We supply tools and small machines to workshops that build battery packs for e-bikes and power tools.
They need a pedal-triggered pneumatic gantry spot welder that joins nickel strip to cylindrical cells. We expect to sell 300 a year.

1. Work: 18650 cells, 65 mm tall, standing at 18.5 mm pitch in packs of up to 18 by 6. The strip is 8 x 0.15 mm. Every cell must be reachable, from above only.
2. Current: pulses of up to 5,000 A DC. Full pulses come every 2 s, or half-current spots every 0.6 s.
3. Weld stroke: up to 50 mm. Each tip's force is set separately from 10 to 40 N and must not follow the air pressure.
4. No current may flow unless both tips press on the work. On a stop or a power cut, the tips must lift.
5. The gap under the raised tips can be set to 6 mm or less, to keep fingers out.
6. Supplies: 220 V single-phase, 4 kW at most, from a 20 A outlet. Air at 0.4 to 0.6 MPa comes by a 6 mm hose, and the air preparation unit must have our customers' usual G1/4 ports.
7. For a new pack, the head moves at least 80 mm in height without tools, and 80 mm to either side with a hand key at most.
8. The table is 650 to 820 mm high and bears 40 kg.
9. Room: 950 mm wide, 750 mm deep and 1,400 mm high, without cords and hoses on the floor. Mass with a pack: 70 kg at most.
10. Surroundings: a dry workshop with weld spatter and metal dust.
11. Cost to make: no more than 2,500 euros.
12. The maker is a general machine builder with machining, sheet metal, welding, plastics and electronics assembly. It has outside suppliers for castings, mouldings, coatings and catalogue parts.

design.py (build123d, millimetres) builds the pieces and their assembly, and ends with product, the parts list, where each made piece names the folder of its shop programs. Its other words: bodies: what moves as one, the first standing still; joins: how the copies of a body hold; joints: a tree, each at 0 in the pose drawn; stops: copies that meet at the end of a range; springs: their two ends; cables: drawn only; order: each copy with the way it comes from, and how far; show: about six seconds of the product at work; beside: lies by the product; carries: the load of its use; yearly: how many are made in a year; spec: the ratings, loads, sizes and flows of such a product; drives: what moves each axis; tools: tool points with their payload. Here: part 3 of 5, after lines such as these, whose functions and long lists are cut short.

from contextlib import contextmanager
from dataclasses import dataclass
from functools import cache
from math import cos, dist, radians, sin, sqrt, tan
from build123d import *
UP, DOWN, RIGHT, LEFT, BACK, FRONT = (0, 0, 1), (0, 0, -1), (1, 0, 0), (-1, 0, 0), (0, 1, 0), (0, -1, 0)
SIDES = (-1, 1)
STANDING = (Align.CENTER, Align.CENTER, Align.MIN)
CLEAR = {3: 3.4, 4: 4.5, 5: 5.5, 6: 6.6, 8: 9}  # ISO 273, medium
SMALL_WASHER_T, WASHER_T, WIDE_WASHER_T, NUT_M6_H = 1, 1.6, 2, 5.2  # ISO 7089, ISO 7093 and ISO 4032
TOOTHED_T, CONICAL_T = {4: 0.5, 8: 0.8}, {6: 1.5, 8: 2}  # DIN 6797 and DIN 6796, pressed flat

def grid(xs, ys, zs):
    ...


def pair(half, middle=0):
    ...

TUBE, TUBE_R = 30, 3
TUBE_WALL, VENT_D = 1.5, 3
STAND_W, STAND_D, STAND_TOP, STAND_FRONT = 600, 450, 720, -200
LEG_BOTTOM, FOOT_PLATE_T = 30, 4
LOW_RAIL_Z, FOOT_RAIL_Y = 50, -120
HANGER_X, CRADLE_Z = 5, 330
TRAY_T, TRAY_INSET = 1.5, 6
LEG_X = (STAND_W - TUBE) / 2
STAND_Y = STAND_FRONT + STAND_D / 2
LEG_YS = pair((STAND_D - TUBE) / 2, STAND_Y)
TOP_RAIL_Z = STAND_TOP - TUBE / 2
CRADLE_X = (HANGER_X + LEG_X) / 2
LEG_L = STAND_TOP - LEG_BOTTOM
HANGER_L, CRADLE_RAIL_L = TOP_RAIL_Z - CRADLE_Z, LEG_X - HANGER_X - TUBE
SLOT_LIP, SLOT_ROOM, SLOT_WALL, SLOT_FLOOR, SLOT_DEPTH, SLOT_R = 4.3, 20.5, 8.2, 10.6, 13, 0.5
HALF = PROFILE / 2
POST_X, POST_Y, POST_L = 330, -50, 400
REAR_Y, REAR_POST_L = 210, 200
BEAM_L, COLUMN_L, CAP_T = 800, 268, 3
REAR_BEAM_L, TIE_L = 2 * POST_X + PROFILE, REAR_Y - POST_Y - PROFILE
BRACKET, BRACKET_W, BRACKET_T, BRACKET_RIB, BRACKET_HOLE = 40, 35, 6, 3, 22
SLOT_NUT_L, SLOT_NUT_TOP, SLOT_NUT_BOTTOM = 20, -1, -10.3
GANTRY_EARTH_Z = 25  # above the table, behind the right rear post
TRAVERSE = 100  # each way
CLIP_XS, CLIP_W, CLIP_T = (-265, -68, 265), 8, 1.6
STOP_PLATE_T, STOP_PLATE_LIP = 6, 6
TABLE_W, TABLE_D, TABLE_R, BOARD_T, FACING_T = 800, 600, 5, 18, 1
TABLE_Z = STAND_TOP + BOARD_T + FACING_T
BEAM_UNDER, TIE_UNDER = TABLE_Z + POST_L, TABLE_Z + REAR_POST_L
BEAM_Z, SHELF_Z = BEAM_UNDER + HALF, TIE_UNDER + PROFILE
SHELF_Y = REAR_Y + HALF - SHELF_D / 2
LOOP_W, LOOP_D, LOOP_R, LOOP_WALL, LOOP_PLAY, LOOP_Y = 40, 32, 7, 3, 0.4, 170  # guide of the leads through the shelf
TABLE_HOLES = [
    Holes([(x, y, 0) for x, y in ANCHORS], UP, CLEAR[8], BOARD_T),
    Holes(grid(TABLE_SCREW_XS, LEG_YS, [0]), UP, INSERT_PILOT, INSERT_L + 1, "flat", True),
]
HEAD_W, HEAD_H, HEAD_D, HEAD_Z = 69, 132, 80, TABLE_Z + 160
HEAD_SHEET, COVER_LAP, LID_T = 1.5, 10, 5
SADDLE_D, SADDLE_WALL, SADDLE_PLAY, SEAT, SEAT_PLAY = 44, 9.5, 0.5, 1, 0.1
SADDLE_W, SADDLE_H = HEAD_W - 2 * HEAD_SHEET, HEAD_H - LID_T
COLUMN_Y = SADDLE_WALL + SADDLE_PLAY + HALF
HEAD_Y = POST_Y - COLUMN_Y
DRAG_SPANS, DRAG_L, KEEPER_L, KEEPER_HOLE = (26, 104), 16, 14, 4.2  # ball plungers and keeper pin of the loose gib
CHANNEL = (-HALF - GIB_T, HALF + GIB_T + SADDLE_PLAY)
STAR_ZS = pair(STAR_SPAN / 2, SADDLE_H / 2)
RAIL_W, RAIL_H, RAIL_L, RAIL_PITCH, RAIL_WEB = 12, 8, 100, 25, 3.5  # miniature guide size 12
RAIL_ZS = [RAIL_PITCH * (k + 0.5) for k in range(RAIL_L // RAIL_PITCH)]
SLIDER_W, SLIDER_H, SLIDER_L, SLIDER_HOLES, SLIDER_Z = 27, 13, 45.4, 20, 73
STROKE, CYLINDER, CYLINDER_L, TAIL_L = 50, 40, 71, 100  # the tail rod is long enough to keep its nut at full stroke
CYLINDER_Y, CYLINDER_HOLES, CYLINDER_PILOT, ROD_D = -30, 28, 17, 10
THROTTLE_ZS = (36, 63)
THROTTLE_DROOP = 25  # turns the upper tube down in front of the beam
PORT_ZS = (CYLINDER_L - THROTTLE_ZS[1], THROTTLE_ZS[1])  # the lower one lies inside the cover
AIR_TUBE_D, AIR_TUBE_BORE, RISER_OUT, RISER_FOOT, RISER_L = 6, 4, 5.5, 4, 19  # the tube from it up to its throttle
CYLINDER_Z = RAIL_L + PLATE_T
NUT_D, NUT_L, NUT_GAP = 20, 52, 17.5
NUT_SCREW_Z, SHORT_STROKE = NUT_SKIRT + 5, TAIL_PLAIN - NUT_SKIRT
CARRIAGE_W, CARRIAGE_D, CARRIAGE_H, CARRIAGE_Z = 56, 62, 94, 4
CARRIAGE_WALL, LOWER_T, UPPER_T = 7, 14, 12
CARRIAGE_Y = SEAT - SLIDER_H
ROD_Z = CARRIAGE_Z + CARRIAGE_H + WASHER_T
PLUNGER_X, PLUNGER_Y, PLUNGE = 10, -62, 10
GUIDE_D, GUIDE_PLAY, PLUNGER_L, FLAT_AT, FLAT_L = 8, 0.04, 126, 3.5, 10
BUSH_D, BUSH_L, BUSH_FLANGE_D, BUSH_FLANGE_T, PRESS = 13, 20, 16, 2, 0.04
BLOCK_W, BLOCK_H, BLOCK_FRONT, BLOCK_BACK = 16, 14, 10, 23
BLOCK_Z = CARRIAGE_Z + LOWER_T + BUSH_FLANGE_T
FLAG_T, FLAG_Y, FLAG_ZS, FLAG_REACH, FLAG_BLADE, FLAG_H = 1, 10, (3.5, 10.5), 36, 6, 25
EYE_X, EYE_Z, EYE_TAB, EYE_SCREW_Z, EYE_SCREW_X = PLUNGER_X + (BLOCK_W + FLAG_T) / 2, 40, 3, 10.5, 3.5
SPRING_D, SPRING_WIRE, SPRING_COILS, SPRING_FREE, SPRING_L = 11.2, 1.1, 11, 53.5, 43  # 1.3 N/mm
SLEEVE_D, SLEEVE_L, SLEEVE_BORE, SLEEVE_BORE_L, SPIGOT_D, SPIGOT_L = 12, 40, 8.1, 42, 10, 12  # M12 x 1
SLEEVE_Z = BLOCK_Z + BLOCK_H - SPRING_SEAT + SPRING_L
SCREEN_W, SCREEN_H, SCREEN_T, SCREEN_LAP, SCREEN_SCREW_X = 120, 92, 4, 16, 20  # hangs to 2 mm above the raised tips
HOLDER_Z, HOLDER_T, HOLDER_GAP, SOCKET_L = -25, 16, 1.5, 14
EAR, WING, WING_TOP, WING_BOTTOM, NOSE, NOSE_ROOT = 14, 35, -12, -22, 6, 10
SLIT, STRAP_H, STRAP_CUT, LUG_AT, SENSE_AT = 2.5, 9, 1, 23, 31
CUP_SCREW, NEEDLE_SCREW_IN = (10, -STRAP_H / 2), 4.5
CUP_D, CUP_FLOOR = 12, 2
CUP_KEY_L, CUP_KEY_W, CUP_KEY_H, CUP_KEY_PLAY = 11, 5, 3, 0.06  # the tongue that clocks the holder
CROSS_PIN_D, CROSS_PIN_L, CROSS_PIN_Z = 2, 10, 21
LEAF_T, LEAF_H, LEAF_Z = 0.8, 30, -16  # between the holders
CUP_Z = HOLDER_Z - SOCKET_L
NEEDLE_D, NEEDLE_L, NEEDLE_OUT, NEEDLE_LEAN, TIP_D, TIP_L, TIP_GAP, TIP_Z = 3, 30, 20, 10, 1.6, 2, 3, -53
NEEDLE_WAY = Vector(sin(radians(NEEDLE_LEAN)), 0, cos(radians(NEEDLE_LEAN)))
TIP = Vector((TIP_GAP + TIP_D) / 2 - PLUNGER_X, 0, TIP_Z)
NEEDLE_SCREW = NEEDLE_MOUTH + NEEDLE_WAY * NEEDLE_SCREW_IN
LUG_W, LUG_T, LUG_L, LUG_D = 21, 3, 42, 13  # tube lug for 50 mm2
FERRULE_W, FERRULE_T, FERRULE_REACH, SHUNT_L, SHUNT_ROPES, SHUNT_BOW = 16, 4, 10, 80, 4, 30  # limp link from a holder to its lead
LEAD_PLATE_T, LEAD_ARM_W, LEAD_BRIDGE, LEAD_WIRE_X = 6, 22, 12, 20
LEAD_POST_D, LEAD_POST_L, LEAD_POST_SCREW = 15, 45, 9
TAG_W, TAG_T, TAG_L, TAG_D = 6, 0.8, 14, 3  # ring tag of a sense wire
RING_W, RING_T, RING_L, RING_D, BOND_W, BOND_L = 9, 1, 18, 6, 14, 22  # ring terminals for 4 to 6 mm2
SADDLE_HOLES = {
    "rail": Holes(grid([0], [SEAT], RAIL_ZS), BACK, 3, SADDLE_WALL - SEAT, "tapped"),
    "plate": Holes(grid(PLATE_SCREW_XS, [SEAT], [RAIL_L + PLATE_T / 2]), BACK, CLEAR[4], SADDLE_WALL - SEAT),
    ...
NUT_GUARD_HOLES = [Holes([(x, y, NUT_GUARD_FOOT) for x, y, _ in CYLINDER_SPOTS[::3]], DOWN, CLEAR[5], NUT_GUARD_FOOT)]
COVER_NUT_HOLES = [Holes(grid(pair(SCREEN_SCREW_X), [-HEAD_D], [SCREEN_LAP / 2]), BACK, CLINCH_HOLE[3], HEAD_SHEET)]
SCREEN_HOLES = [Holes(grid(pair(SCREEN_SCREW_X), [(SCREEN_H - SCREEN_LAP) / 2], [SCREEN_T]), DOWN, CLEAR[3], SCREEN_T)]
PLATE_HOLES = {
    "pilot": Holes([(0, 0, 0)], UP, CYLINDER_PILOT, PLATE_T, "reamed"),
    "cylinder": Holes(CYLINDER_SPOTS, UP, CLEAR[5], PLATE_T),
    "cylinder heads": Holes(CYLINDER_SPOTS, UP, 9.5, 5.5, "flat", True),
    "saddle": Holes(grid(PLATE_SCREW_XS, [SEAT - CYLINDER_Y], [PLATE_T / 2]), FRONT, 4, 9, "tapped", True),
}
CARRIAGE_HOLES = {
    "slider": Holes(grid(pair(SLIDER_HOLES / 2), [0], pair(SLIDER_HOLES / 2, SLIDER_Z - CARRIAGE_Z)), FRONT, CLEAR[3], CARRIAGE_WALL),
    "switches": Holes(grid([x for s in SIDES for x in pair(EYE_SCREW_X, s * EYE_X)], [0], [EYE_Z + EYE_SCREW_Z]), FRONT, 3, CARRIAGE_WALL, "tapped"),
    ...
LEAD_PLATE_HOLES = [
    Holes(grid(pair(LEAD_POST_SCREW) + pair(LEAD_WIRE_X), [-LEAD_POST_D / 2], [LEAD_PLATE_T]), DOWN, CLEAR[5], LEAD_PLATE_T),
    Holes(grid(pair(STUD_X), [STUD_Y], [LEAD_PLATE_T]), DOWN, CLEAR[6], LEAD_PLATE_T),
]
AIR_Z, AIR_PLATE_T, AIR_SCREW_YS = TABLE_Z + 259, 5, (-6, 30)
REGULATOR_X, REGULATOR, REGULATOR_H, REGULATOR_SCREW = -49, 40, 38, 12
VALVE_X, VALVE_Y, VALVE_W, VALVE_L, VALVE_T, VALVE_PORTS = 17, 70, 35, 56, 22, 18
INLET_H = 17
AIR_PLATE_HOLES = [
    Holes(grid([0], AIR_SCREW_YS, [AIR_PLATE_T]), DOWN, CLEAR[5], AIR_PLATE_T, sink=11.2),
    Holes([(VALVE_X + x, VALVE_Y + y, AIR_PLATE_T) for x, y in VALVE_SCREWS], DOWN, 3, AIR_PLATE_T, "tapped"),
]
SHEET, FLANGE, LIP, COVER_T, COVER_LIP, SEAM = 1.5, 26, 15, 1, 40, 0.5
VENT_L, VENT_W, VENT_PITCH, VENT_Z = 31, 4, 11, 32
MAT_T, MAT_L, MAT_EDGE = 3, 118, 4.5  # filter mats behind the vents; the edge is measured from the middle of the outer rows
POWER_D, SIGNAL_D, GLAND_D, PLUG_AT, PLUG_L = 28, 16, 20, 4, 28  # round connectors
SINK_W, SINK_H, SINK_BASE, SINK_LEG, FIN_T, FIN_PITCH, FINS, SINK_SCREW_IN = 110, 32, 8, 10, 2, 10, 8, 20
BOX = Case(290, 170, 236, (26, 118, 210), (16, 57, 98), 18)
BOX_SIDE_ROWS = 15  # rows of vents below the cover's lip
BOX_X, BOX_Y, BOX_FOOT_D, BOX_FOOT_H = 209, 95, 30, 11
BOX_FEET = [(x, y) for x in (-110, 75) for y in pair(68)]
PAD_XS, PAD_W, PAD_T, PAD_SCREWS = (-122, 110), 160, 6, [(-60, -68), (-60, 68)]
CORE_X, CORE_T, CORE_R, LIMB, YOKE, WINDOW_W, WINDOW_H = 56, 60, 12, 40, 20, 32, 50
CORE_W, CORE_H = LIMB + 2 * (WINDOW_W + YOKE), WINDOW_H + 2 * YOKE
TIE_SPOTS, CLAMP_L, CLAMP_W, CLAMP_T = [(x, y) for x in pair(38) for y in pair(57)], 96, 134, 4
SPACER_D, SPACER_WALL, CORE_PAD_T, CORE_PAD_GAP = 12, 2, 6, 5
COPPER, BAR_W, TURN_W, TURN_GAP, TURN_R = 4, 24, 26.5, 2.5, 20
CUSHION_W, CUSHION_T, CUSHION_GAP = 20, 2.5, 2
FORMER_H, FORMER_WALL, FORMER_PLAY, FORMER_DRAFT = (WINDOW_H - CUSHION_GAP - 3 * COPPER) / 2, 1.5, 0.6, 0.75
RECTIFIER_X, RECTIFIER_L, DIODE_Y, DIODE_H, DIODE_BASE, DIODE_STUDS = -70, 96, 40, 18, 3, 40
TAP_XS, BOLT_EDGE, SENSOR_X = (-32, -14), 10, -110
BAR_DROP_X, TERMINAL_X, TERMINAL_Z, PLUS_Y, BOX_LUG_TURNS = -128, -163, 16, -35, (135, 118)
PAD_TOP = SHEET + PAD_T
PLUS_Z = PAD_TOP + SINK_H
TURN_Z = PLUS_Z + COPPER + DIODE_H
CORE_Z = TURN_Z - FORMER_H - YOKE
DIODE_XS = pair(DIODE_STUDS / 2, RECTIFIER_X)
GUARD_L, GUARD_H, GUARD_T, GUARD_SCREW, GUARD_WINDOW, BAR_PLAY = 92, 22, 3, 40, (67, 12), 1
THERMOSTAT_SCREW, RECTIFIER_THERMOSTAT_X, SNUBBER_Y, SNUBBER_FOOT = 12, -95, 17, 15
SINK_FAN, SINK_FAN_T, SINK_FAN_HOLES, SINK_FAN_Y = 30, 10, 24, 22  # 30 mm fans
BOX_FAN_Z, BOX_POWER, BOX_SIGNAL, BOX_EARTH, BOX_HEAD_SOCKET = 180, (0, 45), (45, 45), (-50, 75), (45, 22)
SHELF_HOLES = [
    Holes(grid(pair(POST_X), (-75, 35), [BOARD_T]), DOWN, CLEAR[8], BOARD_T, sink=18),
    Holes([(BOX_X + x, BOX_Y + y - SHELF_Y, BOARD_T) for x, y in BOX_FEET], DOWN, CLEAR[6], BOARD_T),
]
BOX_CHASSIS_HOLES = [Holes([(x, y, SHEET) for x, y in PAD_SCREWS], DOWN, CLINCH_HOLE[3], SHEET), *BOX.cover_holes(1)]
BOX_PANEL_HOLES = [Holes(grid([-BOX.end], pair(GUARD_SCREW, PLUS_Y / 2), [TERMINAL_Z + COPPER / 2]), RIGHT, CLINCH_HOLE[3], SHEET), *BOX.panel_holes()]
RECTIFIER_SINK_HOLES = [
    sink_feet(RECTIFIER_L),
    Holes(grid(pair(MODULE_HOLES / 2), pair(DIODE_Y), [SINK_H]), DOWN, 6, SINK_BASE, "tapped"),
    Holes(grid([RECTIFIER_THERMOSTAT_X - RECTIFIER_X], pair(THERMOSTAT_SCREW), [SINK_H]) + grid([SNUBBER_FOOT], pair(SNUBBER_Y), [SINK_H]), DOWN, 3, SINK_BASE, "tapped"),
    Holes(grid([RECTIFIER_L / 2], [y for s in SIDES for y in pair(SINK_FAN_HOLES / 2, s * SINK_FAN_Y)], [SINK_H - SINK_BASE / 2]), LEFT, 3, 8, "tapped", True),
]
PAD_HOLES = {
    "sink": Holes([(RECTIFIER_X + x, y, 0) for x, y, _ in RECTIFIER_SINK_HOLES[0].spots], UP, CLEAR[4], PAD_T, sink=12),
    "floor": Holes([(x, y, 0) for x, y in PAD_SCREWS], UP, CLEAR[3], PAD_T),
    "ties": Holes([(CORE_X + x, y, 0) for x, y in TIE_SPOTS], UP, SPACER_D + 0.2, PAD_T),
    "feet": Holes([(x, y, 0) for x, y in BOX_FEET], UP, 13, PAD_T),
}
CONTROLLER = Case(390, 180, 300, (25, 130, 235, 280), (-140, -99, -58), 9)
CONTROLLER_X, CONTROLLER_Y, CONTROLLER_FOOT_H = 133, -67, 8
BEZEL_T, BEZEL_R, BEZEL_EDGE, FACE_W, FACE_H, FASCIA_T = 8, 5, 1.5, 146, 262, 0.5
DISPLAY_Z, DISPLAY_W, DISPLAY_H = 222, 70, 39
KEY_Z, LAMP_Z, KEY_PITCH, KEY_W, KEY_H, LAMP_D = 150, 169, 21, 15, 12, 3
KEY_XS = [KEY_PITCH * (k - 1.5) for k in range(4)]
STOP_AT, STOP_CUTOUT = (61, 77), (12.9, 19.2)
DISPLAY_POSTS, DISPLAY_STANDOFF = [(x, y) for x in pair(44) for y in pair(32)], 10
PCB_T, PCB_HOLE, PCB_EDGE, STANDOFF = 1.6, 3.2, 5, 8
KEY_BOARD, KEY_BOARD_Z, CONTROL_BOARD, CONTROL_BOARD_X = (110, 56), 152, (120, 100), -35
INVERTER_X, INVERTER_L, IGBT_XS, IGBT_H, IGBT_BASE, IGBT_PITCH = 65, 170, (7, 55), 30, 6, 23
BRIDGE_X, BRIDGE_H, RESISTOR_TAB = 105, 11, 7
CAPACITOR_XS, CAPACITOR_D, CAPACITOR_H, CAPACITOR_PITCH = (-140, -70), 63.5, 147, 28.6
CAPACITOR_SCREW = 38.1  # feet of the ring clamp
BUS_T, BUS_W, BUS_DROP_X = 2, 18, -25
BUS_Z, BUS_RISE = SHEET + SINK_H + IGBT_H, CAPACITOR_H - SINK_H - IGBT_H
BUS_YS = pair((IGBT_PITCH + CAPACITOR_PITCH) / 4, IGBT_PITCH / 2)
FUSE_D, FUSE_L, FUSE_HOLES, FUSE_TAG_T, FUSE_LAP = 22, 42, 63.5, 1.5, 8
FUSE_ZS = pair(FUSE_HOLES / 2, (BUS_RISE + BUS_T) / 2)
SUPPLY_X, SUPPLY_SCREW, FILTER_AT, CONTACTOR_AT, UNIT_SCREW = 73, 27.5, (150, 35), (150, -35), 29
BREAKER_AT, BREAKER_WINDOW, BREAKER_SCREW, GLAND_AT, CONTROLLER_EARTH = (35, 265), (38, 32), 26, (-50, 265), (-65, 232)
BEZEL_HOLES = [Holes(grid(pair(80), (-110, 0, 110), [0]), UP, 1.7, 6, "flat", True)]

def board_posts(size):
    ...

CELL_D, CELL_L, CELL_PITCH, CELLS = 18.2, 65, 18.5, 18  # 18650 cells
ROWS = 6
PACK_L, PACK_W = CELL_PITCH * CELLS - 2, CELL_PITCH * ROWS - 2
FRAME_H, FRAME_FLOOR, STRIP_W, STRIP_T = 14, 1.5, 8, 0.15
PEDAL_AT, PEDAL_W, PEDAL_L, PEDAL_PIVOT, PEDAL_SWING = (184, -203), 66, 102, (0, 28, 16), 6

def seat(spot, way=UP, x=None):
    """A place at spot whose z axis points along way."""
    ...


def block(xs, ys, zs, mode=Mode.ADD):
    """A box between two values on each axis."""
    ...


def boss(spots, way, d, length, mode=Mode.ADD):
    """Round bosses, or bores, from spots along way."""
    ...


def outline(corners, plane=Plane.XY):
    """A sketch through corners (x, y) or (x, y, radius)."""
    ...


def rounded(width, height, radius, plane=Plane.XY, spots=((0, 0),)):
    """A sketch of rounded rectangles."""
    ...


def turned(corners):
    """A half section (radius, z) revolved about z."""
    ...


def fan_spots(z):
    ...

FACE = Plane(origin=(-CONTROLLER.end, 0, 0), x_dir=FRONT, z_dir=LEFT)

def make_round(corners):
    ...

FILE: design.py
def make_bridge_rectifier():
    with BuildPart() as bridge:
        extrude(rounded(29, 29, 2), BRIDGE_H)
        with GridLocations(18, 18, 2, 2):
            Box(6.3, 0.8, 22, align=STANDING)
        Hole(CLEAR[5] / 2)
    return bridge.part


def make_chassis_resistor(size, screw):
    with BuildPart() as resistor:
        extrude(rounded(16, 2 * screw + 8, 2), 2)
        Box(*size, align=STANDING)
        with GridLocations(0, 18, 1, 2):
            Box(6.3, 0.8, size[2] + RESISTOR_TAB, align=STANDING)
        boss(grid([0], pair(screw), [0]), UP, CLEAR[3], 2, Mode.SUBTRACT)
    return resistor.part


def make_capacitor():
    with BuildPart() as can:
        turned([(0, 0), (CAPACITOR_D / 2, 0, 2), (CAPACITOR_D / 2, CAPACITOR_H - 4, 2), (0, CAPACITOR_H - 4)])
        boss(grid([0], pair(CAPACITOR_PITCH / 2), [CAPACITOR_H]), DOWN, 13, 4)
        boss(grid([0], pair(CAPACITOR_PITCH / 2), [CAPACITOR_H]), DOWN, 5, 11, Mode.SUBTRACT)
    return can.part


def make_capacitor_clamp():
    """A band on two feet, with the screw that draws it shut."""
    with BuildPart() as clamp:
        extrude(rounded(12, 2 * CAPACITOR_SCREW + 12, 3), 1)
        Cylinder(CAPACITOR_D / 2 + 0.8, 25, align=STANDING)
        with Locations(Rot(0, 0, 45) * Pos(CAPACITOR_D / 2 + 4, 0, 18)):
            Box(10, 4, 12)
            with Locations((1, 0, 0)):
                Cylinder(2, 12, rotation=(90, 0, 0))
        Hole(CAPACITOR_D / 2)
        boss(grid([0], pair(CAPACITOR_SCREW), [0]), UP, CLEAR[4], 1, Mode.SUBTRACT)
    return clamp.part


def make_auxiliary_supply():
    with BuildPart() as supply:
        Box(82, 99, 30, align=STANDING)
        block(pair(30), (36, 50), (16, 30), Mode.SUBTRACT)  # terminal strip
        with BuildSketch(Plane.XY.offset(30)):
            with GridLocations(8, 0, 8, 1):
                SlotOverall(56, 3, rotation=90)
        extrude(amount=-1, mode=Mode.SUBTRACT)
        boss(grid([0], pair(SUPPLY_SCREW), [0]), UP, 3, 6, Mode.SUBTRACT)
    return supply.part


def flanged_unit(width, height):
    with BuildPart() as unit:
        extrude(rounded(2 * UNIT_SCREW + 8, width, 3), 2)
        extrude(rounded(50, width, 2), height)
        boss(grid(pair(UNIT_SCREW), [0], [0]), UP, CLEAR[3], 2, Mode.SUBTRACT)
    return unit.part


def make_mains_filter():
    with BuildPart() as unit:
        add(flanged_unit(50, 30))
        boss(grid(pair(18), pair(10), [30]), UP, 7, 5)
    return unit.part


def make_contactor():
    with BuildPart() as unit:
        add(flanged_unit(45, 35))
        extrude(rounded(22, 45, 2), 56)
    return unit.part


def make_breaker():
    """z = 0 is the face that lies against the inside of the wall."""
    with BuildPart() as breaker:
        block(pair(32), pair(19), (-42, 0))
        block(pair(BREAKER_WINDOW[0] / 2 - SEAM), pair(BREAKER_WINDOW[1] / 2 - SEAM), (0, 3))
        block((2, 8), pair(13), (3, 16))
        boss(grid(pair(22), pair(10), [-42]), DOWN, 6, 5)
        boss(grid(pair(BREAKER_SCREW), [0], [0]), DOWN, 3, 6, Mode.SUBTRACT)
    return breaker.part


def make_display():
    with BuildPart() as display:
        Box(93, 70, PCB_T, align=STANDING)
        Box(78, 51, PCB_T + DISPLAY_STANDOFF - SHEET - 0.3, align=STANDING)
        block(pair(10), (-33, -27), (-7, 0))
        with Locations(*DISPLAY_POSTS):
            Hole(PCB_HOLE / 2)
    return display.part


def make_key():
    with BuildPart() as key:
        Box(12, 12, 4, align=STANDING)
        extrude(rounded(KEY_W, KEY_H, 1.5, Plane.XY.offset(4)), 6.5)
        fillet(key.edges().group_by(Axis.Z)[-1], 0.8)
    return key.part


def make_lamp():
    return make_round([(0, 0), (2.2, 0), (2.2, 5.5), (LAMP_D / 2, 5.5), (LAMP_D / 2, 10, 1.4), (0, 10)])


def make_stop_switch():
    with BuildPart() as switch:
        block(pair(3.9), pair(2.4), (-17.1, -11))
        block(pair(9.5), pair(6.35), (-11, 0))
        block(pair(10.5), pair(7.5), (0, 2))
        extrude(outline([(-8.3, 2), (8.3, 2), (8.3, 5.1), (-8.3, 3)], Plane.XZ), 5, both=True)
    return switch.part


def make_pedal_base():
    with BuildPart() as base:
        extrude(rounded(PEDAL_W, PEDAL_L, 8), 3)
        extrude(rounded(PEDAL_W - 8, PEDAL_L - 12, 6), 14)
        block(pair(PEDAL_W / 2 - 2.2), (20, 36), (3, 22))
        block(pair(PEDAL_W / 2 - 6), (36, PEDAL_L / 2), (3, 24))
        boss([(-PEDAL_W / 2, *PEDAL_PIVOT[1:])], RIGHT, 4, PEDAL_W)
        boss([(0, PEDAL_L / 2, 14)], BACK, 9, 4)
    return base.part


def make_pedal_treadle():
    front = -PEDAL_L / 2
    with BuildPart() as treadle:
        extrude(outline([(front, 11), (34, 11), (34, 32, 4), (front, 27, 6)], Plane.YZ), PEDAL_W / 2, both=True)
        extrude(outline([(-PEDAL_W / 2, 0), (PEDAL_W / 2, 0), (PEDAL_W / 2, 31, 9), (-PEDAL_W / 2, 31, 9)], Plane.XZ), PEDAL_L, both=True, mode=Mode.INTERSECT)  # rounded shoulders
        extrude(rounded(PEDAL_W, PEDAL_L, 8), 40, mode=Mode.INTERSECT)
        extrude(rounded(PEDAL_W - 4, PEDAL_L - 6, 6), 24, mode=Mode.SUBTRACT)
        boss([(-PEDAL_W / 2, *PEDAL_PIVOT[1:])], RIGHT, 4.1, PEDAL_W, Mode.SUBTRACT)
    return treadle.part


def make_cell_row():
    """Cells that are already welded to their lower strip."""
    with BuildPart() as row:
        with GridLocations(CELL_PITCH, 0, CELLS, 1):
            Cylinder(CELL_D / 2, CELL_L, align=STANDING)
        Box(CELL_PITCH * (CELLS - 1), 2, STRIP_T, align=STANDING)
    return row.part


def make_cell_frame():
    with BuildPart() as frame:
        Box(PACK_L, PACK_W, FRAME_H, align=STANDING)
        with BuildSketch(Plane.XY.offset(FRAME_FLOOR)):
            with GridLocations(CELL_PITCH, CELL_PITCH, CELLS, ROWS):
                Circle(CELL_D / 2)
        extrude(amount=FRAME_H, mode=Mode.SUBTRACT)
        with GridLocations(0, CELL_PITCH, 1, ROWS):
            Box(CELL_PITCH * (CELLS - 1) + 12, STRIP_W + 2, FRAME_H, align=STANDING, mode=Mode.SUBTRACT)
    return frame.part


def make_nickel_strip():
    with BuildPart() as strip:
        Box(CELL_PITCH * (CELLS - 1) + 10, STRIP_W, STRIP_T, align=STANDING)
    return strip.part


# ================================================================ where each copy sits, in the order of assembly
PLACES, BODIES, JOINS, STEPS = {}, {"frame": []}, [], [[]]


def copy_of(piece, place, body="frame"):
    """Notes a copy of piece, and gives its name."""
    PLACES.setdefault(piece, []).append(place)
    name = f"{piece}-{len(PLACES[piece])}"
    BODIES.setdefault(body, []).append(name)
    return name


def numbers(vector):
    return [round(value, 3) + 0 for value in Vector(vector)]


def step(names, way, travel, then=None, **more):
    """then: a second move, further out, on the way in."""
    route = {"path": [numbers(Vector(way) * travel), numbers(then)]} if then else {"from": numbers(way), "travel": travel}
    STEPS[-1].append({"put": names, **route, **more})


def put(piece, *places, way=None, travel=40, body="frame", joined=(), **more):
    """Puts copies in, one a step. Without a way, each comes in against its own z axis. joined: (other copy, kind of join)."""
    names = [copy_of(piece, place, body) for place in places]
    for name, place in zip(names, places):
        step([name], way or place.z_axis.direction, travel, **more)
        if joined:
            JOINS.append([name, *joined])
    return names


def join(names, others, kind):
    JOINS.extend([name, other, kind] for name in names for other in others)


@contextmanager
def group(name, way, travel, then=None):
    """What is built aside, and then put in as one."""
    STEPS.append([])
    yield
    steps = STEPS.pop()
    STEPS[-1].append({"group": name, "steps": steps})
    step(["@" + name], way, travel, then)


def heads(place, holes, grip=0):
    """Places for screws that go into these holes through something of thickness grip."""
    out = -Vector(holes.way)
    return [place * seat(Vector(spot) + out * grip, out) for spot in holes.spots]


def lifted(places, by):
    return [place * Pos(0, 0, by) for place in places]


OVER, ALONG_Y, UPRIGHT = Rot(180, 0, 0), Rot(0, 0, 90), Rot(0, 90, 0)


def cap_tube(tube, x, y, z):
    """Closes a tube's lower end with a plate that has a nut on its inner face."""
    with group(f"cap of {tube.lower()}", DOWN, 40):
        (plate,) = put("Foot plate", Pos(x, y, z - FOOT_PLATE_T), joined=(tube, "weld"))
        put("Weld nut M8", Pos(x, y, z), joined=(plate, "weld"))  # projection weld


def bond(place):
    """An earth point of its own, with only metal in its stack."""
    put("Lock washer M8", place)
    put("Bonding terminal", place * Pos(0, 0, TOOTHED_T[8]))
    put("Bolt M8x12", place * Pos(0, 0, TOOTHED_T[8] + RING_T))


def build_stand():
    legs, low_sides = {}, []
    for s, name in zip(SIDES, ("left frame", "right frame")):
        with group(name, (s, 0, 0), 60):
            legs[s] = put("Leg", Pos(s * LEG_X, LEG_YS[0], LEG_BOTTOM + LEG_L / 2) * UPRIGHT, way=FRONT)
            rails = put("Side rail", *[Pos(s * LEG_X, STAND_Y, z) * ALONG_Y for z in (LOW_RAIL_Z, TOP_RAIL_Z, CRADLE_Z)[: 2 if s < 0 else 3]], way=BACK)
            legs[s] += put("Leg", Pos(s * LEG_X, LEG_YS[1], LEG_BOTTOM + LEG_L / 2) * UPRIGHT, way=BACK)
            join(rails, legs[s], "weld")  # all seams of the stand: MIG
            for leg, y in zip(legs[s], LEG_YS):
                cap_tube(leg, s * LEG_X, y, LEG_BOTTOM)
            low_sides.append(rails[0])
        if s < 0:
            tops = put("Top rail", *[Pos(0, y, TOP_RAIL_Z) for y in LEG_YS], way=RIGHT)
            foot_rail, rear_rail = put("Low rail", Pos(0, FOOT_RAIL_Y, LOW_RAIL_Z), Pos(0, LEG_YS[1], LOW_RAIL_Z), way=RIGHT)
    join([foot_rail], low_sides, "weld")
    join([rear_rail], [legs[s][1] for s in SIDES], "weld")
    hangers = put("Hanger", *[Pos(HANGER_X, y, STAND_TOP - TUBE - HANGER_L / 2) * UPRIGHT for y in LEG_YS], way=DOWN)
    cradle = put("Cradle rail", *[Pos(CRADLE_X, y, CRADLE_Z) for y in LEG_YS], way=DOWN)
    for k in range(2):
        join([tops[k]], [legs[-1][k], legs[1][k], hangers[k]], "weld")
        join([cradle[k]], [hangers[k], legs[1][k]], "weld")
    cradle += put("Side rail", Pos(HANGER_X, STAND_Y, CRADLE_Z) * ALONG_Y, way=DOWN)
    join(cradle[2:], hangers, "weld")
    join(put("Cradle tray", Pos(CRADLE_X, STAND_Y, CRADLE_Z + TUBE / 2), then=(0, -STAND_W, 0)), cradle[:2], "weld")
    cap_tube(hangers[1], HANGER_X, LEG_YS[1], CRADLE_Z - TUBE / 2)
    put("Tube plug", Pos(HANGER_X, LEG_YS[0], CRADLE_Z - TUBE / 2) * OVER, joined=(hangers[0], "press"))
    bond(seat((HANGER_X, LEG_YS[1], CRADLE_Z - TUBE / 2 - FOOT_PLATE_T), DOWN, BACK))  # the stand's earth point, masked in coating
    for k, (x, y, _) in enumerate(grid(pair(LEG_X), LEG_YS, [0]), 1):
        with group(f"foot {k}", DOWN, 40):
            put("Levelling foot", Pos(x, y, 0))
            put("Nut M8", Pos(x, y, LEG_BOTTOM - FOOT_PLATE_T) * OVER, way=UP)
    with group("table", UP, 40):
        (table,) = put("Table", Pos(0, 0, STAND_TOP))
        put("Table facing", Pos(0, 0, STAND_TOP + BOARD_T), joined=(table, "glue"))
        put("Wood insert", *[Pos(x, y, STAND_TOP) for x, y, _ in TABLE_HOLES[1].spots], way=DOWN)
    put("Screw M6x12", *heads(Pos(0, 0, STAND_TOP), TABLE_HOLES[1], TUBE_WALL), travel=50)


def corner(x, y, z, out, along):
    """A bracket on the face of the upright at x, y that looks along out: its x leg lies at height z, its z leg on the upright."""
    return seat(Vector(x, y, z) + Vector(out) * HALF, along, out)


LEVEL_LEG, UPRIGHT_LEG = Pos(BRACKET_HOLE, 0, 0), seat((0, 0, BRACKET_HOLE), RIGHT, UP)
HANGERS = [corner(0, POST_Y, BEAM_UNDER, out, DOWN) for out in (LEFT, RIGHT)]
AIR = seat((-POST_X, POST_Y - HALF, AIR_Z), FRONT)
GANTRY_EARTH = seat((POST_X, REAR_Y + HALF, TABLE_Z + GANTRY_EARTH_Z), BACK, RIGHT)


def fit_brackets(places, piece="Bracket", level_screw="Screw M8x16", body="frame"):
    for place in places:
        put(piece, place, way=(place.x_axis.direction + place.z_axis.direction).normalized(), travel=30, body=body)
        put("Screw M8x16", place * UPRIGHT_LEG * Pos(0, 0, BRACKET_T), travel=45, body=body)
        put(level_screw, place * LEVEL_LEG * Pos(0, 0, BRACKET_T), body=body)


def build_gantry():
    shelf = Pos(0, SHELF_Y, SHELF_Z)
    under_beam, under_rear_beam = [], []
    for s, side in zip(SIDES, ("left", "right")):
        x, outward, inward = s * POST_X, (s, 0, 0), (-s, 0, 0)
        under_tie = [corner(x, POST_Y, TIE_UNDER, BACK, DOWN), corner(x, REAR_Y, TIE_UNDER, FRONT, DOWN)]
        under_beam += [corner(x, POST_Y, BEAM_UNDER, out, DOWN) for out in (outward, inward)]
        under_rear_beam += [corner(x, REAR_Y, TIE_UNDER, inward, DOWN)]
        for piece, y, upper in (("Front post", POST_Y, under_beam[-2:] + under_tie[:1]), ("Rear post", REAR_Y, under_rear_beam[-1:] + under_tie[1:])):
            feet = [corner(x, y, TABLE_Z, out, UP) for out in (FRONT, outward)]
            with group(f"{side} {piece.lower()}", UP, 40):
                put(piece, Pos(x, y, TABLE_Z))
                put("Slot nut M8", *[place * UPRIGHT_LEG for place in feet], way=DOWN)
                put("Slot nut M8", *[place * UPRIGHT_LEG for place in upper], way=UP, travel=250)
                if s < 0 and y == POST_Y:
                    put("Slot nut M5", *[AIR * Pos(0, v) * ALONG_Y for v in AIR_SCREW_YS], way=UP, travel=200)
                if s > 0 and y == REAR_Y:
                    put("Slot nut M8", GANTRY_EARTH * ALONG_Y, way=DOWN)
            fit_brackets(feet, "Foot bracket", "Screw M8x40")
            below = [place * LEVEL_LEG * Pos(0, 0, STAND_TOP - TABLE_Z) * OVER for place in feet]
            put("Wide washer M8", *below, travel=20)
            put("Lock nut M8", *lifted(below, WIDE_WASHER_T), travel=20)
        with group(f"{side} tie", outward, 60):
            put("Side tie", seat((x, POST_Y + HALF, TIE_UNDER + HALF), BACK))
            on_top = [shelf * Pos(x, y) * ALONG_Y for u, y, _ in SHELF_HOLES[0].spots if u == x]
            put("Slot nut M8", *[place * LEVEL_LEG for place in under_tie], *on_top, way=BACK, travel=TIE_L)
        fit_brackets(under_tie)
    with group("rear beam", UP, 60):
        (rear_beam,) = put("Rear beam", seat((-REAR_BEAM_L / 2, REAR_Y, TIE_UNDER + HALF), RIGHT))
        put("Slot nut M8", *[place * LEVEL_LEG for place in under_rear_beam], way=RIGHT, travel=REAR_BEAM_L)
        put("End cap", *[seat((s * REAR_BEAM_L / 2, REAR_Y, TIE_UNDER + HALF), (s, 0, 0)) for s in SIDES], joined=(rear_beam, "press"))
    fit_brackets(under_rear_beam)
    bond(GANTRY_EARTH)
    (board,) = put("Shelf", shelf)
    put("Lead guide", Pos(0, LOOP_Y, SHELF_Z + BOARD_T), joined=(board, "glue"))
    put("Sunk screw M8x30", *heads(shelf, SHELF_HOLES[0]))

    limits = [Pos(x, POST_Y, BEAM_UNDER) * OVER for x in pair(HALF + BRACKET_HOLE + SLOT_NUT_L + TRAVERSE)]
    with group("beam", UP, 60):
        (beam,) = put("Beam", seat((-BEAM_L / 2, POST_Y, BEAM_Z), RIGHT))
        put("Column nut", *[place * LEVEL_LEG for place in HANGERS], way=RIGHT, travel=BEAM_L, body="column")
        for k, end in enumerate((LEFT, RIGHT)):
            put("Travel stop", limits[k], way=end, travel=BEAM_L / 2)
            put("Slot nut M8", *[place * LEVEL_LEG for place in under_beam[2 * k : 2 * k + 2][::-1]], way=end, travel=BEAM_L / 4)
        put("Set screw M8x12", *lifted(limits, 12 - SLOT_DEPTH))
        put("Tube clip", *[Pos(x, POST_Y, BEAM_Z) for x in CLIP_XS], joined=(beam, "snap"))
        put("End cap", *[seat((s * BEAM_L / 2, POST_Y, BEAM_Z), (s, 0, 0)) for s in SIDES], joined=(beam, "press"))
    fit_brackets(under_beam)


HEAD = Pos(0, HEAD_Y, HEAD_Z)
CARRIAGE = HEAD * Pos(0, CARRIAGE_Y, CARRIAGE_Z)
RAM = HEAD * Pos(0, CYLINDER_Y, 0)
PLUNGERS = {side: HEAD * Pos(s * PLUNGER_X, PLUNGER_Y, 0) for s, side in zip(SIDES, ("left", "right"))}
THROTTLES = [RAM * seat((-CYLINDER / 2, 0, CYLINDER_Z + z), LEFT, x) for z, x in zip(THROTTLE_ZS, (DOWN, Vector(BACK).rotate(Axis.X, -THROTTLE_DROOP)))]
LOWER_PORT = RAM * seat((-CYLINDER / 2, 0, CYLINDER_Z + PORT_ZS[0]), LEFT, UP)
LEAD_PLATE = CARRIAGE * Pos(0, 0, -LEAD_POST_L - LEAD_PLATE_T)


def build_plunger(s, side):
    axis, tip, knob = PLUNGERS[side], f"{side} tip", f"{side} force knob"
    stop = axis * Pos(0, 0, BLOCK_Z)
    with group(f"{side} stop block", FRONT, 60):
        put("Stop block", stop, body=tip)
        put("Flag", stop * seat((s * (BLOCK_W + FLAG_T) / 2 - FLAG_T / 2, 0, 0), RIGHT), way=(s, 0, 0), body=tip)
        put("Pan screw M3x6", *[stop * seat((s * (BLOCK_W / 2 + FLAG_T), FLAG_Y, z), (s, 0, 0)) for z in FLAG_ZS], body=tip)
        put("Tip spring", axis * Pos(0, 0, SLEEVE_Z - SPRING_L), body=tip)
    with group(f"{side} plunger", DOWN, PLUNGER_L):
        (plunger,) = put("Plunger", axis * Pos(0, 0, CUP_Z + CUP_FLOOR), body=tip)
        put("Insulator", axis * Pos(0, 0, CUP_Z), way=DOWN, body=tip, joined=(plunger, "glue"))
        put("Cross pin", axis * seat((0, CROSS_PIN_L / 2, CUP_Z + CROSS_PIN_Z), FRONT), body=tip, joined=(plunger, "press"))
    put("Set screw M4x6", stop * seat((0, -FLAT_AT - 6, BLOCK_H / 2), FRONT), body=tip)
    put("Force sleeve", axis * Pos(0, 0, SLEEVE_Z), body=knob)
    put("Force knob", axis * Pos(0, 0, SLEEVE_Z + SLEEVE_L), body=knob)
    put("Set screw M4x4", axis * seat((0, (GUIDE_PLAY - SPIGOT_D) / 2 - 4, SLEEVE_Z + SLEEVE_L + SPIGOT_L / 2), FRONT), body=knob)
    put("Drag screw", axis * seat((0, -SLEEVE_D / 2 - 6, CARRIAGE_Z + CARRIAGE_H - UPPER_T / 2), FRONT), body="carriage")

def build_holder(s, side, insulator):
    place, tip = PLUNGERS[side] * Pos(0, 0, HOLDER_Z), f"{side} tip"
    with group(f"{side} holder", DOWN, SOCKET_L + CUP_KEY_H + 10, then=(0, -60, 0)):
        (holder,) = put(f"{side.title()} holder", place, body=tip, joined=(insulator, "clamp"))
        if s > 0:
            put("Holder leaf", place * seat((HOLDER_GAP / 2 - PLUNGER_X, 0, LEAF_Z), LEFT), body=tip, joined=(holder, "glue"))
        put("Electrode", place * Rot(0, 0, 90 - 90 * s) * Pos(TIP) * Rot(0, NEEDLE_LEAN, 0), way=(-s * NEEDLE_WAY.X, 0, -NEEDLE_WAY.Z), body=tip)
        put("Set screw M4x6", place * seat((s * NEEDLE_SCREW.X, -NEEDLE_D / 2 - 6, NEEDLE_SCREW.Z), FRONT), body=tip)
        lug, tag = place * seat((s * LUG_AT, 0, WING_TOP), UP, BACK), place * seat((s * SENSE_AT, 0, WING_BOTTOM), DOWN, BACK)
        put("Shunt ferrule", lug, body=tip)
        bolt_down("Bolt M6x16", [lug * Pos(0, 0, FERRULE_T)], body=tip)
        put("Sense tag", tag, body=tip)
        put("Thumb screw" if s > 0 else "Pan screw M3x6", tag * Pos(0, 0, TAG_T), body=tip)
    put("Screw M3x16", place * seat((s * CUP_SCREW[0], -HOLDER_T / 2, CUP_SCREW[1]), FRONT), body=tip)


def build_lead_plate():
    """Each shunt meets its lead between two nuts, so that no contact pressure passes through the laminate."""
    above = [LEAD_PLATE * seat(spot, UP, BACK) for spot in LEAD_PLATE_HOLES[1].spots]
    below, studs = [place * OVER for place in lifted(above, -LEAD_PLATE_T)], lifted(above, WASHER_T)
    put("Lead post", LEAD_PLATE * Pos(0, 0, LEAD_PLATE_T), way=DOWN, body="carriage")
    with group("lead plate", DOWN, 40):
        put("Lead plate", LEAD_PLATE, body="carriage")
        put("Washer M6", *below, *above, body="carriage")
        put("Bolt M6x30", *lifted(below, WASHER_T), body="carriage")
        put("Nut M6", *studs, body="carriage")
        put("Shunt ferrule", *[stud * Rot(0, 0, 180) for stud in lifted(studs, NUT_M6_H)], body="carriage")
        put("Lug M6", *lifted(studs, NUT_M6_H + FERRULE_T), body="carriage")
        bolt_down("Nut M6", lifted(studs, NUT_M6_H + FERRULE_T + LUG_T), body="carriage")
    screws = heads(CARRIAGE, CARRIAGE_HOLES["post"], LEAD_POST_L + LEAD_PLATE_T)
    put("Washer M5", *screws, body="carriage")
    put("Screw M5x60", *lifted(screws, SMALL_WASHER_T), travel=65, body="carriage")


def build_head():
    """All screws inside the cover go in with medium thread locker."""
    plate, rail = RAM * Pos(0, 0, RAIL_L), HEAD * Pos(0, SEAT, 0)
    with group("head", DOWN, COLUMN_L):
        (saddle,) = put("Saddle", HEAD, body="head")
        step([copy_of("Guide rail", rail, "head"), copy_of("Guide slider", rail * Pos(0, 0, SLIDER_Z), "carriage")], FRONT, 20)
        for z in RAIL_ZS:
            aside = {"aside": {"Guide slider-1": [0, 0, -STROKE]}} if z > RAIL_L / 2 else {}
            put("Screw M3x10", rail * seat((0, -RAIL_WEB, z), FRONT), body="head", **aside)
        (carriage,) = put("Carriage", CARRIAGE, way=FRONT, body="carriage")
        put("Guide bush", *[axis * Pos(0, 0, BLOCK_Z - BUSH_FLANGE_T) for axis in PLUNGERS.values()], travel=25, body="carriage", joined=(carriage, "press"))
        put("Guide pin", *[CARRIAGE * Pos(spot) for spot in CARRIAGE_HOLES["pins"].spots], way=DOWN, body="carriage", joined=(carriage, "press"))
        put("Screw M3x10", *[CARRIAGE * seat((x, -CARRIAGE_WALL, z), FRONT) for x, _, z in CARRIAGE_HOLES["slider"].spots], travel=70, body="carriage")
        put("Optical switch", *[CARRIAGE * Pos(x, -CARRIAGE_WALL, EYE_Z) for x in pair(EYE_X)], way=FRONT, travel=70, body="carriage")
        put("Screw M3x8", *[CARRIAGE * seat((x, -CARRIAGE_WALL - EYE_TAB, z), FRONT) for x, _, z in CARRIAGE_HOLES["switches"].spots], travel=70, body="carriage")
        put("Washer M6", RAM * Pos(0, 0, ROD_Z - WASHER_T), body="carriage")
        with group("cylinder", FRONT, 90):
            put("Cylinder plate", plate, body="head")
            step([copy_of("Cylinder", RAM * Pos(0, 0, CYLINDER_Z), "head"), copy_of("Piston rod", RAM * Pos(0, 0, ROD_Z), "carriage")], UP, 20)
            put("Screw M5x16", *heads(plate, PLATE_HOLES["cylinder"], -PLATE_HOLES["cylinder heads"].depth), body="head")
            (barb,) = put("Barb elbow", LOWER_PORT, body="head")
            nut = RAM * Pos(0, 0, CYLINDER_Z + CYLINDER_L + NUT_GAP)
            put("Stop nut", nut, travel=TAIL_L, body="stop nut")
            put("Nut lock screw", nut * seat((NUT_D / 2, 0, NUT_SCREW_Z), RIGHT), body="stop nut")
            guard = RAM * Pos(0, 0, CYLINDER_Z + CYLINDER_L)
            put("Nut guard", guard, travel=TAIL_L, body="head")
            put("Pan screw M5x12", *heads(guard, NUT_GUARD_HOLES[0]), body="head")
        put("Screw M4x12", *heads(HEAD, SADDLE_HOLES["plate heads"], -SADDLE_HOLES["plate heads"].depth), travel=50, body="head")
        put("Shoulder screw", RAM * Pos(0, 0, CARRIAGE_Z + CARRIAGE_H - UPPER_T) * OVER, travel=120, body="carriage")
        for s, side in zip(SIDES, PLUNGERS):
            build_plunger(s, side)
        put("Gib", HEAD * seat((CHANNEL[0], COLUMN_Y, SADDLE_H / 2), RIGHT, UP), way=BACK, body="head")
        put("Sunk screw M4x16", *heads(HEAD, SADDLE_HOLES["gib"]), body="head")
        put("Gib", HEAD * seat((-CHANNEL[0], COLUMN_Y, SADDLE_H / 2), LEFT, UP), way=BACK, body="head")
        put("Keeper pin", *heads(HEAD, SADDLE_HOLES["keeper"], -KEEPER_L), body="head", joined=(saddle, "press"))
        put("Ball plunger", *heads(HEAD, SADDLE_HOLES["drag"], -CHANNEL[0] - SADDLE_W / 2), body="head")
        for z, name in zip(STAR_ZS, ("lower star knob", "upper star knob")):
            put("Star knob", HEAD * seat((HALF, COLUMN_Y, z), RIGHT), body=name)
        put("Head lid", HEAD * Pos(0, 0, SADDLE_H), travel=LID_T, then=(0, -100, 0), body="head")
        put("Pan screw M3x10", *heads(HEAD, SADDLE_HOLES["lid"], LID_T), travel=12, body="head")
        (riser,) = put("Riser tube", LOWER_PORT * seat((RISER_FOOT, 0, RISER_OUT), RIGHT), body="head", joined=(barb, "press"))
        put("Line throttle", THROTTLES[0], way=UP, body="head", joined=(riser, "press"))
        put("Throttle", THROTTLES[1], body="head")
        with group("head cover", FRONT, 100):
            (cover,) = put("Head cover", HEAD, body="head")
            put("Head side", HEAD * seat((SADDLE_W / 2, 0, 0), RIGHT, BACK), body="head", joined=(cover, "weld"))  # TIG, ground flush
            put("Clinch nut M3", *[HEAD * seat(spot, BACK) * Pos(0, 0, HEAD_SHEET) for spot in COVER_NUT_HOLES[0].spots], travel=10, body="head", joined=(cover, "press"))
        put("Cover screw", *heads(HEAD, SADDLE_HOLES["cover left"], HEAD_SHEET), *heads(HEAD, SADDLE_HOLES["cover right"], HEAD_SHEET), body="head")


def hang_head():
    stop = Pos(0, POST_Y, BEAM_UNDER - COLUMN_L - STOP_PLATE_T)
    with group("column", FRONT, 120):
        put("Column", Pos(0, POST_Y, BEAM_UNDER - COLUMN_L), body="column")
        put("Slot nut M8", *[place * UPRIGHT_LEG for place in HANGERS], way=UP, body="column")
        build_head()
        put("Column stop", stop, way=DOWN, body="column")
        put("Button screw M8x20", stop * OVER, body="column")
    fit_brackets(HANGERS, body="column")
    build_lead_plate()
    for k, (s, side) in enumerate(zip(SIDES, PLUNGERS), 1):
        build_holder(s, side, f"Insulator-{k}")
    screen = HEAD * seat((0, -HEAD_D, SCREEN_LAP - SCREEN_H / 2), FRONT)
    put("Spatter screen", screen, body="head")
    put("Thumb screw", *heads(screen, SCREEN_HOLES[0]), body="head")


VALVE = AIR * Pos(VALVE_X, VALVE_Y, AIR_PLATE_T)
FILTER = Pos((AIR * Pos(REGULATOR_X, 0, AIR_PLATE_T + REGULATOR / 2)).position)
INLET = FILTER * seat((-REGULATOR / 2, 0, 0), LEFT, BACK)
WORK_PORTS = [VALVE * seat((-VALVE_W / 2, y, VALVE_T / 2), LEFT) for y in pair(VALVE_PORTS / 2)]
ELBOWS = [FILTER * seat((REGULATOR / 2, 0, 0), RIGHT, UP), VALVE * seat((VALVE_W / 2, 0, VALVE_T / 2), RIGHT, DOWN)]


def build_air_set():
    put("Air plate", AIR)
    put("Sunk screw M5x16", *heads(AIR, AIR_PLATE_HOLES[0]))
    with group("regulator", FRONT, 60):
        step([copy_of("Regulator", FILTER), copy_of("Filter bowl", FILTER)], UP, 40)
        dial = FILTER * seat((0, -REGULATOR / 2, 0), FRONT)
        step([copy_of("Gauge", dial), copy_of("Gauge dial", dial)], FRONT, 20)
        step([copy_of("Air inlet", INLET), copy_of("Air knob", INLET * Pos(0, 0, INLET_H), "air knob")], LEFT, 40)
        put("Elbow fitting", ELBOWS[0])
    put("Pan screw M5x12", *[AIR * Pos(x, 0, 0) * OVER for x in pair(REGULATOR_SCREW, REGULATOR_X)])
    with group("valve", FRONT, 80):
        step([copy_of("Valve", VALVE), copy_of("Valve coil", VALVE)], FRONT, 40)
        put("Straight fitting", *WORK_PORTS)
        put("Elbow fitting", ELBOWS[1])
        put("Silencer", *[VALVE * seat((VALVE_W / 2, y, VALVE_T / 2), RIGHT) for y in pair(VALVE_PORTS)])
    put("Screw M3x25", *heads(AIR, AIR_PLATE_HOLES[1], VALVE_T))


BOX_AT = Pos(BOX_X, BOX_Y, SHELF_Z + BOARD_T + BOX_FOOT_H)
CONTROLLER_AT = Pos(CONTROLLER_X, CONTROLLER_Y, CRADLE_Z + TUBE / 2 + TRAY_T + CONTROLLER_FOOT_H) * ALONG_Y
BOX_LUGS = [BOX_AT * Pos(TERMINAL_X, y, TERMINAL_Z) * Rot(0, 0, turn) * OVER for y, turn in zip((PLUS_Y, 0), BOX_LUG_TURNS)]


def on_wall(case, spot, end=1):
    return seat((end * case.end, *spot), (end, 0, 0))


def fit_socket(piece, nut, place):
    put(piece, place, way=-place.z_axis.direction, travel=15)
    put(nut, place, travel=15)


def fit_nuts(at, table, sheet, size=3):
    """Self-clinching nuts at the far ends of these holes."""
    put(f"Clinch nut M{size}", *[at * seat(spot, holes.way) * Pos(0, 0, SHEET) for holes in table for spot in holes.spots], travel=10, joined=(sheet, "press"))


def bolt_down(screw, places, body="frame", **more):
    """M6 screws or nuts on conical washers, which keep a joint tight as it warms, cools and hums."""
    put("Conical washer M6", *places, body=body)
    put(screw, *lifted(places, CONICAL_T[6]), body=body, **more)


def fit_earth(stud, tray, rings):
    put("Earth stud", stud, way=-stud.z_axis.direction, joined=(tray, "press"))
    put("Earth terminal", *[stud * Pos(0, 0, SHEET + k * RING_T) * Rot(0, 0, angle) for k, angle in enumerate(rings)], travel=15)
    put("Lock washer M4", stud * Pos(0, 0, SHEET + len(rings) * RING_T), travel=15)
    put("Nut M4", stud * Pos(0, 0, SHEET + len(rings) * RING_T + TOOTHED_T[4]), travel=15)


def fit_rear_wall(at, case, tray, fan_z, earth, rings):
    """The earth stud with its terminals, and the fan."""
    fit_earth(at * on_wall(case, earth) * OVER, tray, rings)
    put("Fan", at * seat((case.end - SHEET, 0, fan_z), LEFT))
    put("Fan screw", *[at * on_wall(case, spot) for spot in fan_spots(fan_z)])


def close_case(at, case, name, side_rows):
    """The screws' toothed washers bite through the paint, and earth panel, cover and side."""
    put("Case screw", *[at * Pos(x, y, 0) * OVER for x, y, _ in case.panel_holes()[0].spots])
    outward, x = at.y_axis.direction, case.vent_xs[1]
    with group(f"{name.lower()} cover", UP, case.height):
        (hood,) = put(f"{name} cover", at)
        put(f"Filter mat {case.vent_rows}", at * Pos(x, -case.inner, VENT_Z), way=outward, joined=(hood, "glue"))
    with group(f"{name.lower()} side", outward, 40):
        (sheet,) = put(f"{name} side", at * Pos(0, case.inner, 0), way=outward)
        put(f"Filter mat {side_rows}", at * Pos(x, case.inner - MAT_T, VENT_Z), way=-outward, joined=(sheet, "glue"))
    put("Case screw", *[place for end in SIDES for holes in case.cover_holes(end) for place in heads(at, holes, COVER_T)])


def build_box():
    at = BOX_AT
    core, sink = at * Pos(CORE_X, 0, 0), at * Pos(RECTIFIER_X, 0, PAD_TOP)
    crown = core * Pos(0, 0, CORE_Z + CORE_H)
    clamp = crown * Pos(0, 0, CORE_PAD_GAP)

    def coil(name, z):
        with group(name, UP, 50):
            lower, upper = put("Coil former", core * Pos(0, 0, z), core * Pos(0, 0, z + FORMER_H) * OVER, way=UP)
            join([upper], [lower], "glue")
            winding = copy_of("Primary winding", core * Pos(0, 0, z + FORMER_WALL))
            STEPS[-1].append({"put": [winding], "in_place": "wound"})
            join([winding], [lower, upper], "linked")
        return upper

    put("Box foot", *[at * Pos(x, y, -BOX_FOOT_H) for x, y in BOX_FEET])
    with group("transformer box", UP, 200):
        (tray,) = put("Box chassis", at)
        put("Clinch nut M6", *[at * Pos(x, y, SHEET) for x, y in BOX_FEET], *[core * Pos(x, y) * OVER for x, y in TIE_SPOTS], joined=(tray, "press"))
        fit_nuts(at, BOX_CHASSIS_HOLES, tray)
        fit_rear_wall(at, BOX, tray, BOX_FAN_Z, BOX_EARTH, [0])
        fit_socket("Power inlet", "Power nut", at * on_wall(BOX, BOX_POWER))
        fit_socket("Signal socket", "Signal nut", at * on_wall(BOX, BOX_SIGNAL))
        with group("rectifier", UP, BOX.height):
            put("Insulating pad", at * Pos(0, 0, SHEET))
            put("Rectifier sink", sink)
            put("Sunk screw M4x12", *heads(at * Pos(0, 0, SHEET), PAD_HOLES["sink"], -1.5))
            put("Plus plate", at * Pos(0, 0, PLUS_Z))
            put("Diode module", *[at * Pos(RECTIFIER_X, y, PLUS_Z + COPPER) for y in pair(DIODE_Y)])
            bolt_down("Screw M6x16", heads(sink, RECTIFIER_SINK_HOLES[1], COPPER + DIODE_BASE))
            put("Thermostat", at * Pos(RECTIFIER_THERMOSTAT_X, 0, PLUS_Z + COPPER) * Rot(0, 0, 180))
            put("Diode snubber", *[at * Pos(RECTIFIER_X, y, PLUS_Z + COPPER) for y in pair(SNUBBER_Y)])
            put("Pan screw M3x10", *heads(sink, RECTIFIER_SINK_HOLES[2], COPPER + 1))
            put("Sink fan", *[sink * seat((RECTIFIER_L / 2, y, SINK_H - (SINK_BASE + SINK_FAN_HOLES) / 2), RIGHT) for y in pair(SINK_FAN_Y)])
            put("Screw M3x16", *heads(sink, RECTIFIER_SINK_HOLES[3], SINK_FAN_T))
        put("Pan screw M3x10", *heads(at, BOX_CHASSIS_HOLES[0], PAD_T))
        put("Core seat", core * Pos(0, 0, PAD_TOP))
        put("Tie spacer", *[core * Pos(x, y, SHEET) for x, y in TIE_SPOTS])
        put("Core half", core * Pos(0, 0, CORE_Z))
        coil("lower primary", CORE_Z + YOKE)
        put("Limb sleeve", core * Pos(0, 0, TURN_Z))
        with group("secondary", UP, 80):
            put("Secondary turn", core * Pos(0, 0, TURN_Z))
            put("Turn separator", core * Pos(0, 0, TURN_Z + COPPER))
            with group("minus bar", UP, 60):
                (bar,) = put("Minus bar", at * Pos(0, 0, TURN_Z + COPPER))
                put("Current coil", at * Pos(SENSOR_X, 0, TURN_Z + 1.5 * COPPER), way=RIGHT, travel=120, joined=(bar, "glue"))
            put("Secondary turn", core * Pos(0, 0, TURN_Z + 3 * COPPER) * OVER, way=UP)
            bolt_down("Bolt M6x20", [at * Pos(x, 0, TURN_Z + 3 * COPPER) for x in TAP_XS])
            put("Nut M6", *[at * Pos(x, 0, TURN_Z) * OVER for x in TAP_XS])
        put("Diode packer", *[at * Pos(RECTIFIER_X, -DIODE_Y, TURN_Z + k * COPPER) for k in range(2)], way=FRONT)
        bolt_down("Bolt M6x12", [at * Pos(x, DIODE_Y, TURN_Z + COPPER) for x in DIODE_XS])
        bolt_down("Bolt M6x20", [at * Pos(x, -DIODE_Y, TURN_Z + 3 * COPPER) for x in DIODE_XS])
        tags = [at * seat((RECTIFIER_X, s * DIODE_Y, TURN_Z + (2 - s) * COPPER), UP, (0, -s, 0)) for s in SIDES]
        put("Sense tag", *tags)
        put("Pan screw M3x4", *lifted(tags, TAG_T))
        cheek = coil("upper primary", TURN_Z + 3 * COPPER)
        put("Coil cushion", *[crown * Pos(0, y, -YOKE - CUSHION_GAP) for y in pair((LIMB + WINDOW_W) / 2)], joined=(cheek, "glue"))
        (half,) = put("Core half", crown * OVER, way=UP, travel=60)
        put("Core pad", *[crown * Pos(0, y) for y in pair(CORE_W / 2 - CORE_R - CUSHION_W / 2)], joined=(half, "glue"))
        put("Core clamp", clamp)
        bolt_down("Screw M6x130", [clamp * Pos(x, y, CLAMP_T) for x, y in TIE_SPOTS], travel=150)
        with group("box panel", LEFT, 70):
            (wall,) = put("Box panel", at)
            fit_nuts(at, BOX_PANEL_HOLES, wall)
            fit_socket("Head socket", "Signal nut", at * on_wall(BOX, BOX_HEAD_SOCKET, -1))
            put("Filter mat 4", at * Pos(SHEET + MAT_T - BOX.end, 0, VENT_Z + VENT_PITCH) * ALONG_Y, way=RIGHT, joined=(wall, "glue"))
        put("Terminal guard", at * on_wall(BOX, (PLUS_Y / 2, TERMINAL_Z + COPPER / 2), -1))
        put("Pan screw M3x6", *heads(at, BOX_PANEL_HOLES[0], GUARD_T))
        close_case(at, BOX, "Box", BOX_SIDE_ROWS)
        put("Bolt M8x16", *[lug * Pos(0, 0, -COPPER) * OVER for lug in BOX_LUGS])
        put("Lug M8", *BOX_LUGS)
        put("Conical washer M8", *lifted(BOX_LUGS, LUG_T))
        put("Nut M8", *lifted(BOX_LUGS, LUG_T + CONICAL_T[8]))
    below = [at * Pos(x, y, -BOX_FOOT_H - BOARD_T) * OVER for x, y in BOX_FEET]
    put("Box screw", *below, travel=120)
    put("Power coupler", at * on_wall(BOX, BOX_POWER) * Pos(0, 0, PLUG_AT))
    put("Signal plug", at * on_wall(BOX, BOX_SIGNAL) * Pos(0, 0, PLUG_AT))
    put("Head plug", at * on_wall(BOX, BOX_HEAD_SOCKET, -1) * Pos(0, 0, PLUG_AT), travel=15)


def build_front_panel(at):
    face = at * FACE.location
    (wall,) = put("Controller panel", at)
    fit_nuts(at, CONTROLLER.panel_holes(), wall)
    display_posts = [face * Pos(x, DISPLAY_Z + y) * OVER for x, y in DISPLAY_POSTS]
    key_posts = [face * Pos(x, KEY_BOARD_Z + y) * OVER for x, y in board_posts(KEY_BOARD)]
    put("Standoff M3x10", *display_posts, way=FRONT, joined=(wall, "press"))
    put("Standoff M3x8", *key_posts, way=FRONT, joined=(wall, "press"))
    put("Fascia", face, joined=(wall, "glue"))
    bezel = face * Pos(0, CONTROLLER.height / 2)
    put("Bezel", bezel)
    put("Bezel screw", *heads(bezel, BEZEL_HOLES[0], SHEET))
    put("Display", face * Pos(0, DISPLAY_Z, -DISPLAY_STANDOFF - PCB_T), way=BACK)
    with group("key board", BACK, 40):
        (board,) = put("Key board", face * Pos(0, KEY_BOARD_Z, -STANDOFF - PCB_T))
        put("Key", *[face * Pos(x, KEY_Z, -STANDOFF) for x in KEY_XS], joined=(board, "solder"))
        put("Lamp", *[face * Pos(x, LAMP_Z, -STANDOFF) for x in KEY_XS], joined=(board, "solder"))
    put("Pan screw M3x6", *lifted(display_posts, DISPLAY_STANDOFF + PCB_T), *lifted(key_posts, STANDOFF + PCB_T))
    put("Stop switch", face * Pos(*STOP_AT, FASCIA_T) * ALONG_Y, joined=(wall, "snap"))


def build_link(at):
    """The bridge rectifier and the bleeder join the link on the capacitors' side of the fuse, so that a blown fuse leaves no charge."""
    minus, plus = [at * Pos(0, y, BUS_Z) for y in BUS_YS]

    def on_drop(bar, z, x=UP):
        return bar * seat((BUS_DROP_X + BUS_T / 2, 0, z), RIGHT, x)

    def bolt(place, grip):
        put("Pan screw M5x12", place * Pos(0, 0, grip))
        put("Nut M5", place * Pos(0, 0, -BUS_T) * OVER, travel=10)

    with group("minus link", UP, 40):
        put("Link bar", minus)
        put("Ring terminal M5", on_drop(minus, FUSE_ZS[1], FRONT))
        bolt(on_drop(minus, FUSE_ZS[1]), RING_T)
    with group("plus link", UP, 40):
        put("Link fuse", on_drop(plus, sum(FUSE_ZS) / 2))
        put("Bridge bar", plus, way=DOWN)
        bolt(on_drop(plus, FUSE_ZS[0]), FUSE_TAG_T)
        put("Capacitor bar", plus)
        put("Ring terminal M5", on_drop(plus, FUSE_ZS[1], BACK) * Pos(0, 0, FUSE_TAG_T))
        bolt(on_drop(plus, FUSE_ZS[1]), FUSE_TAG_T + RING_T)
    phases = [at * seat((x, -IGBT_PITCH, BUS_Z), UP, FRONT) for x in IGBT_XS]
    put("Ring terminal M5", *phases)
    put("Link snubber", *[at * Pos(x, IGBT_PITCH / 2, BUS_Z + BUS_T) for x in IGBT_XS])
    terminals = grid(IGBT_XS, (0, IGBT_PITCH), [BUS_Z + BUS_T + RING_T]) + grid(CAPACITOR_XS, pair(CAPACITOR_PITCH / 2, IGBT_PITCH / 2), [BUS_Z + BUS_RISE + BUS_T])
    put("Pan screw M5x10", *lifted(phases, RING_T), *[at * Pos(spot) for spot in terminals])
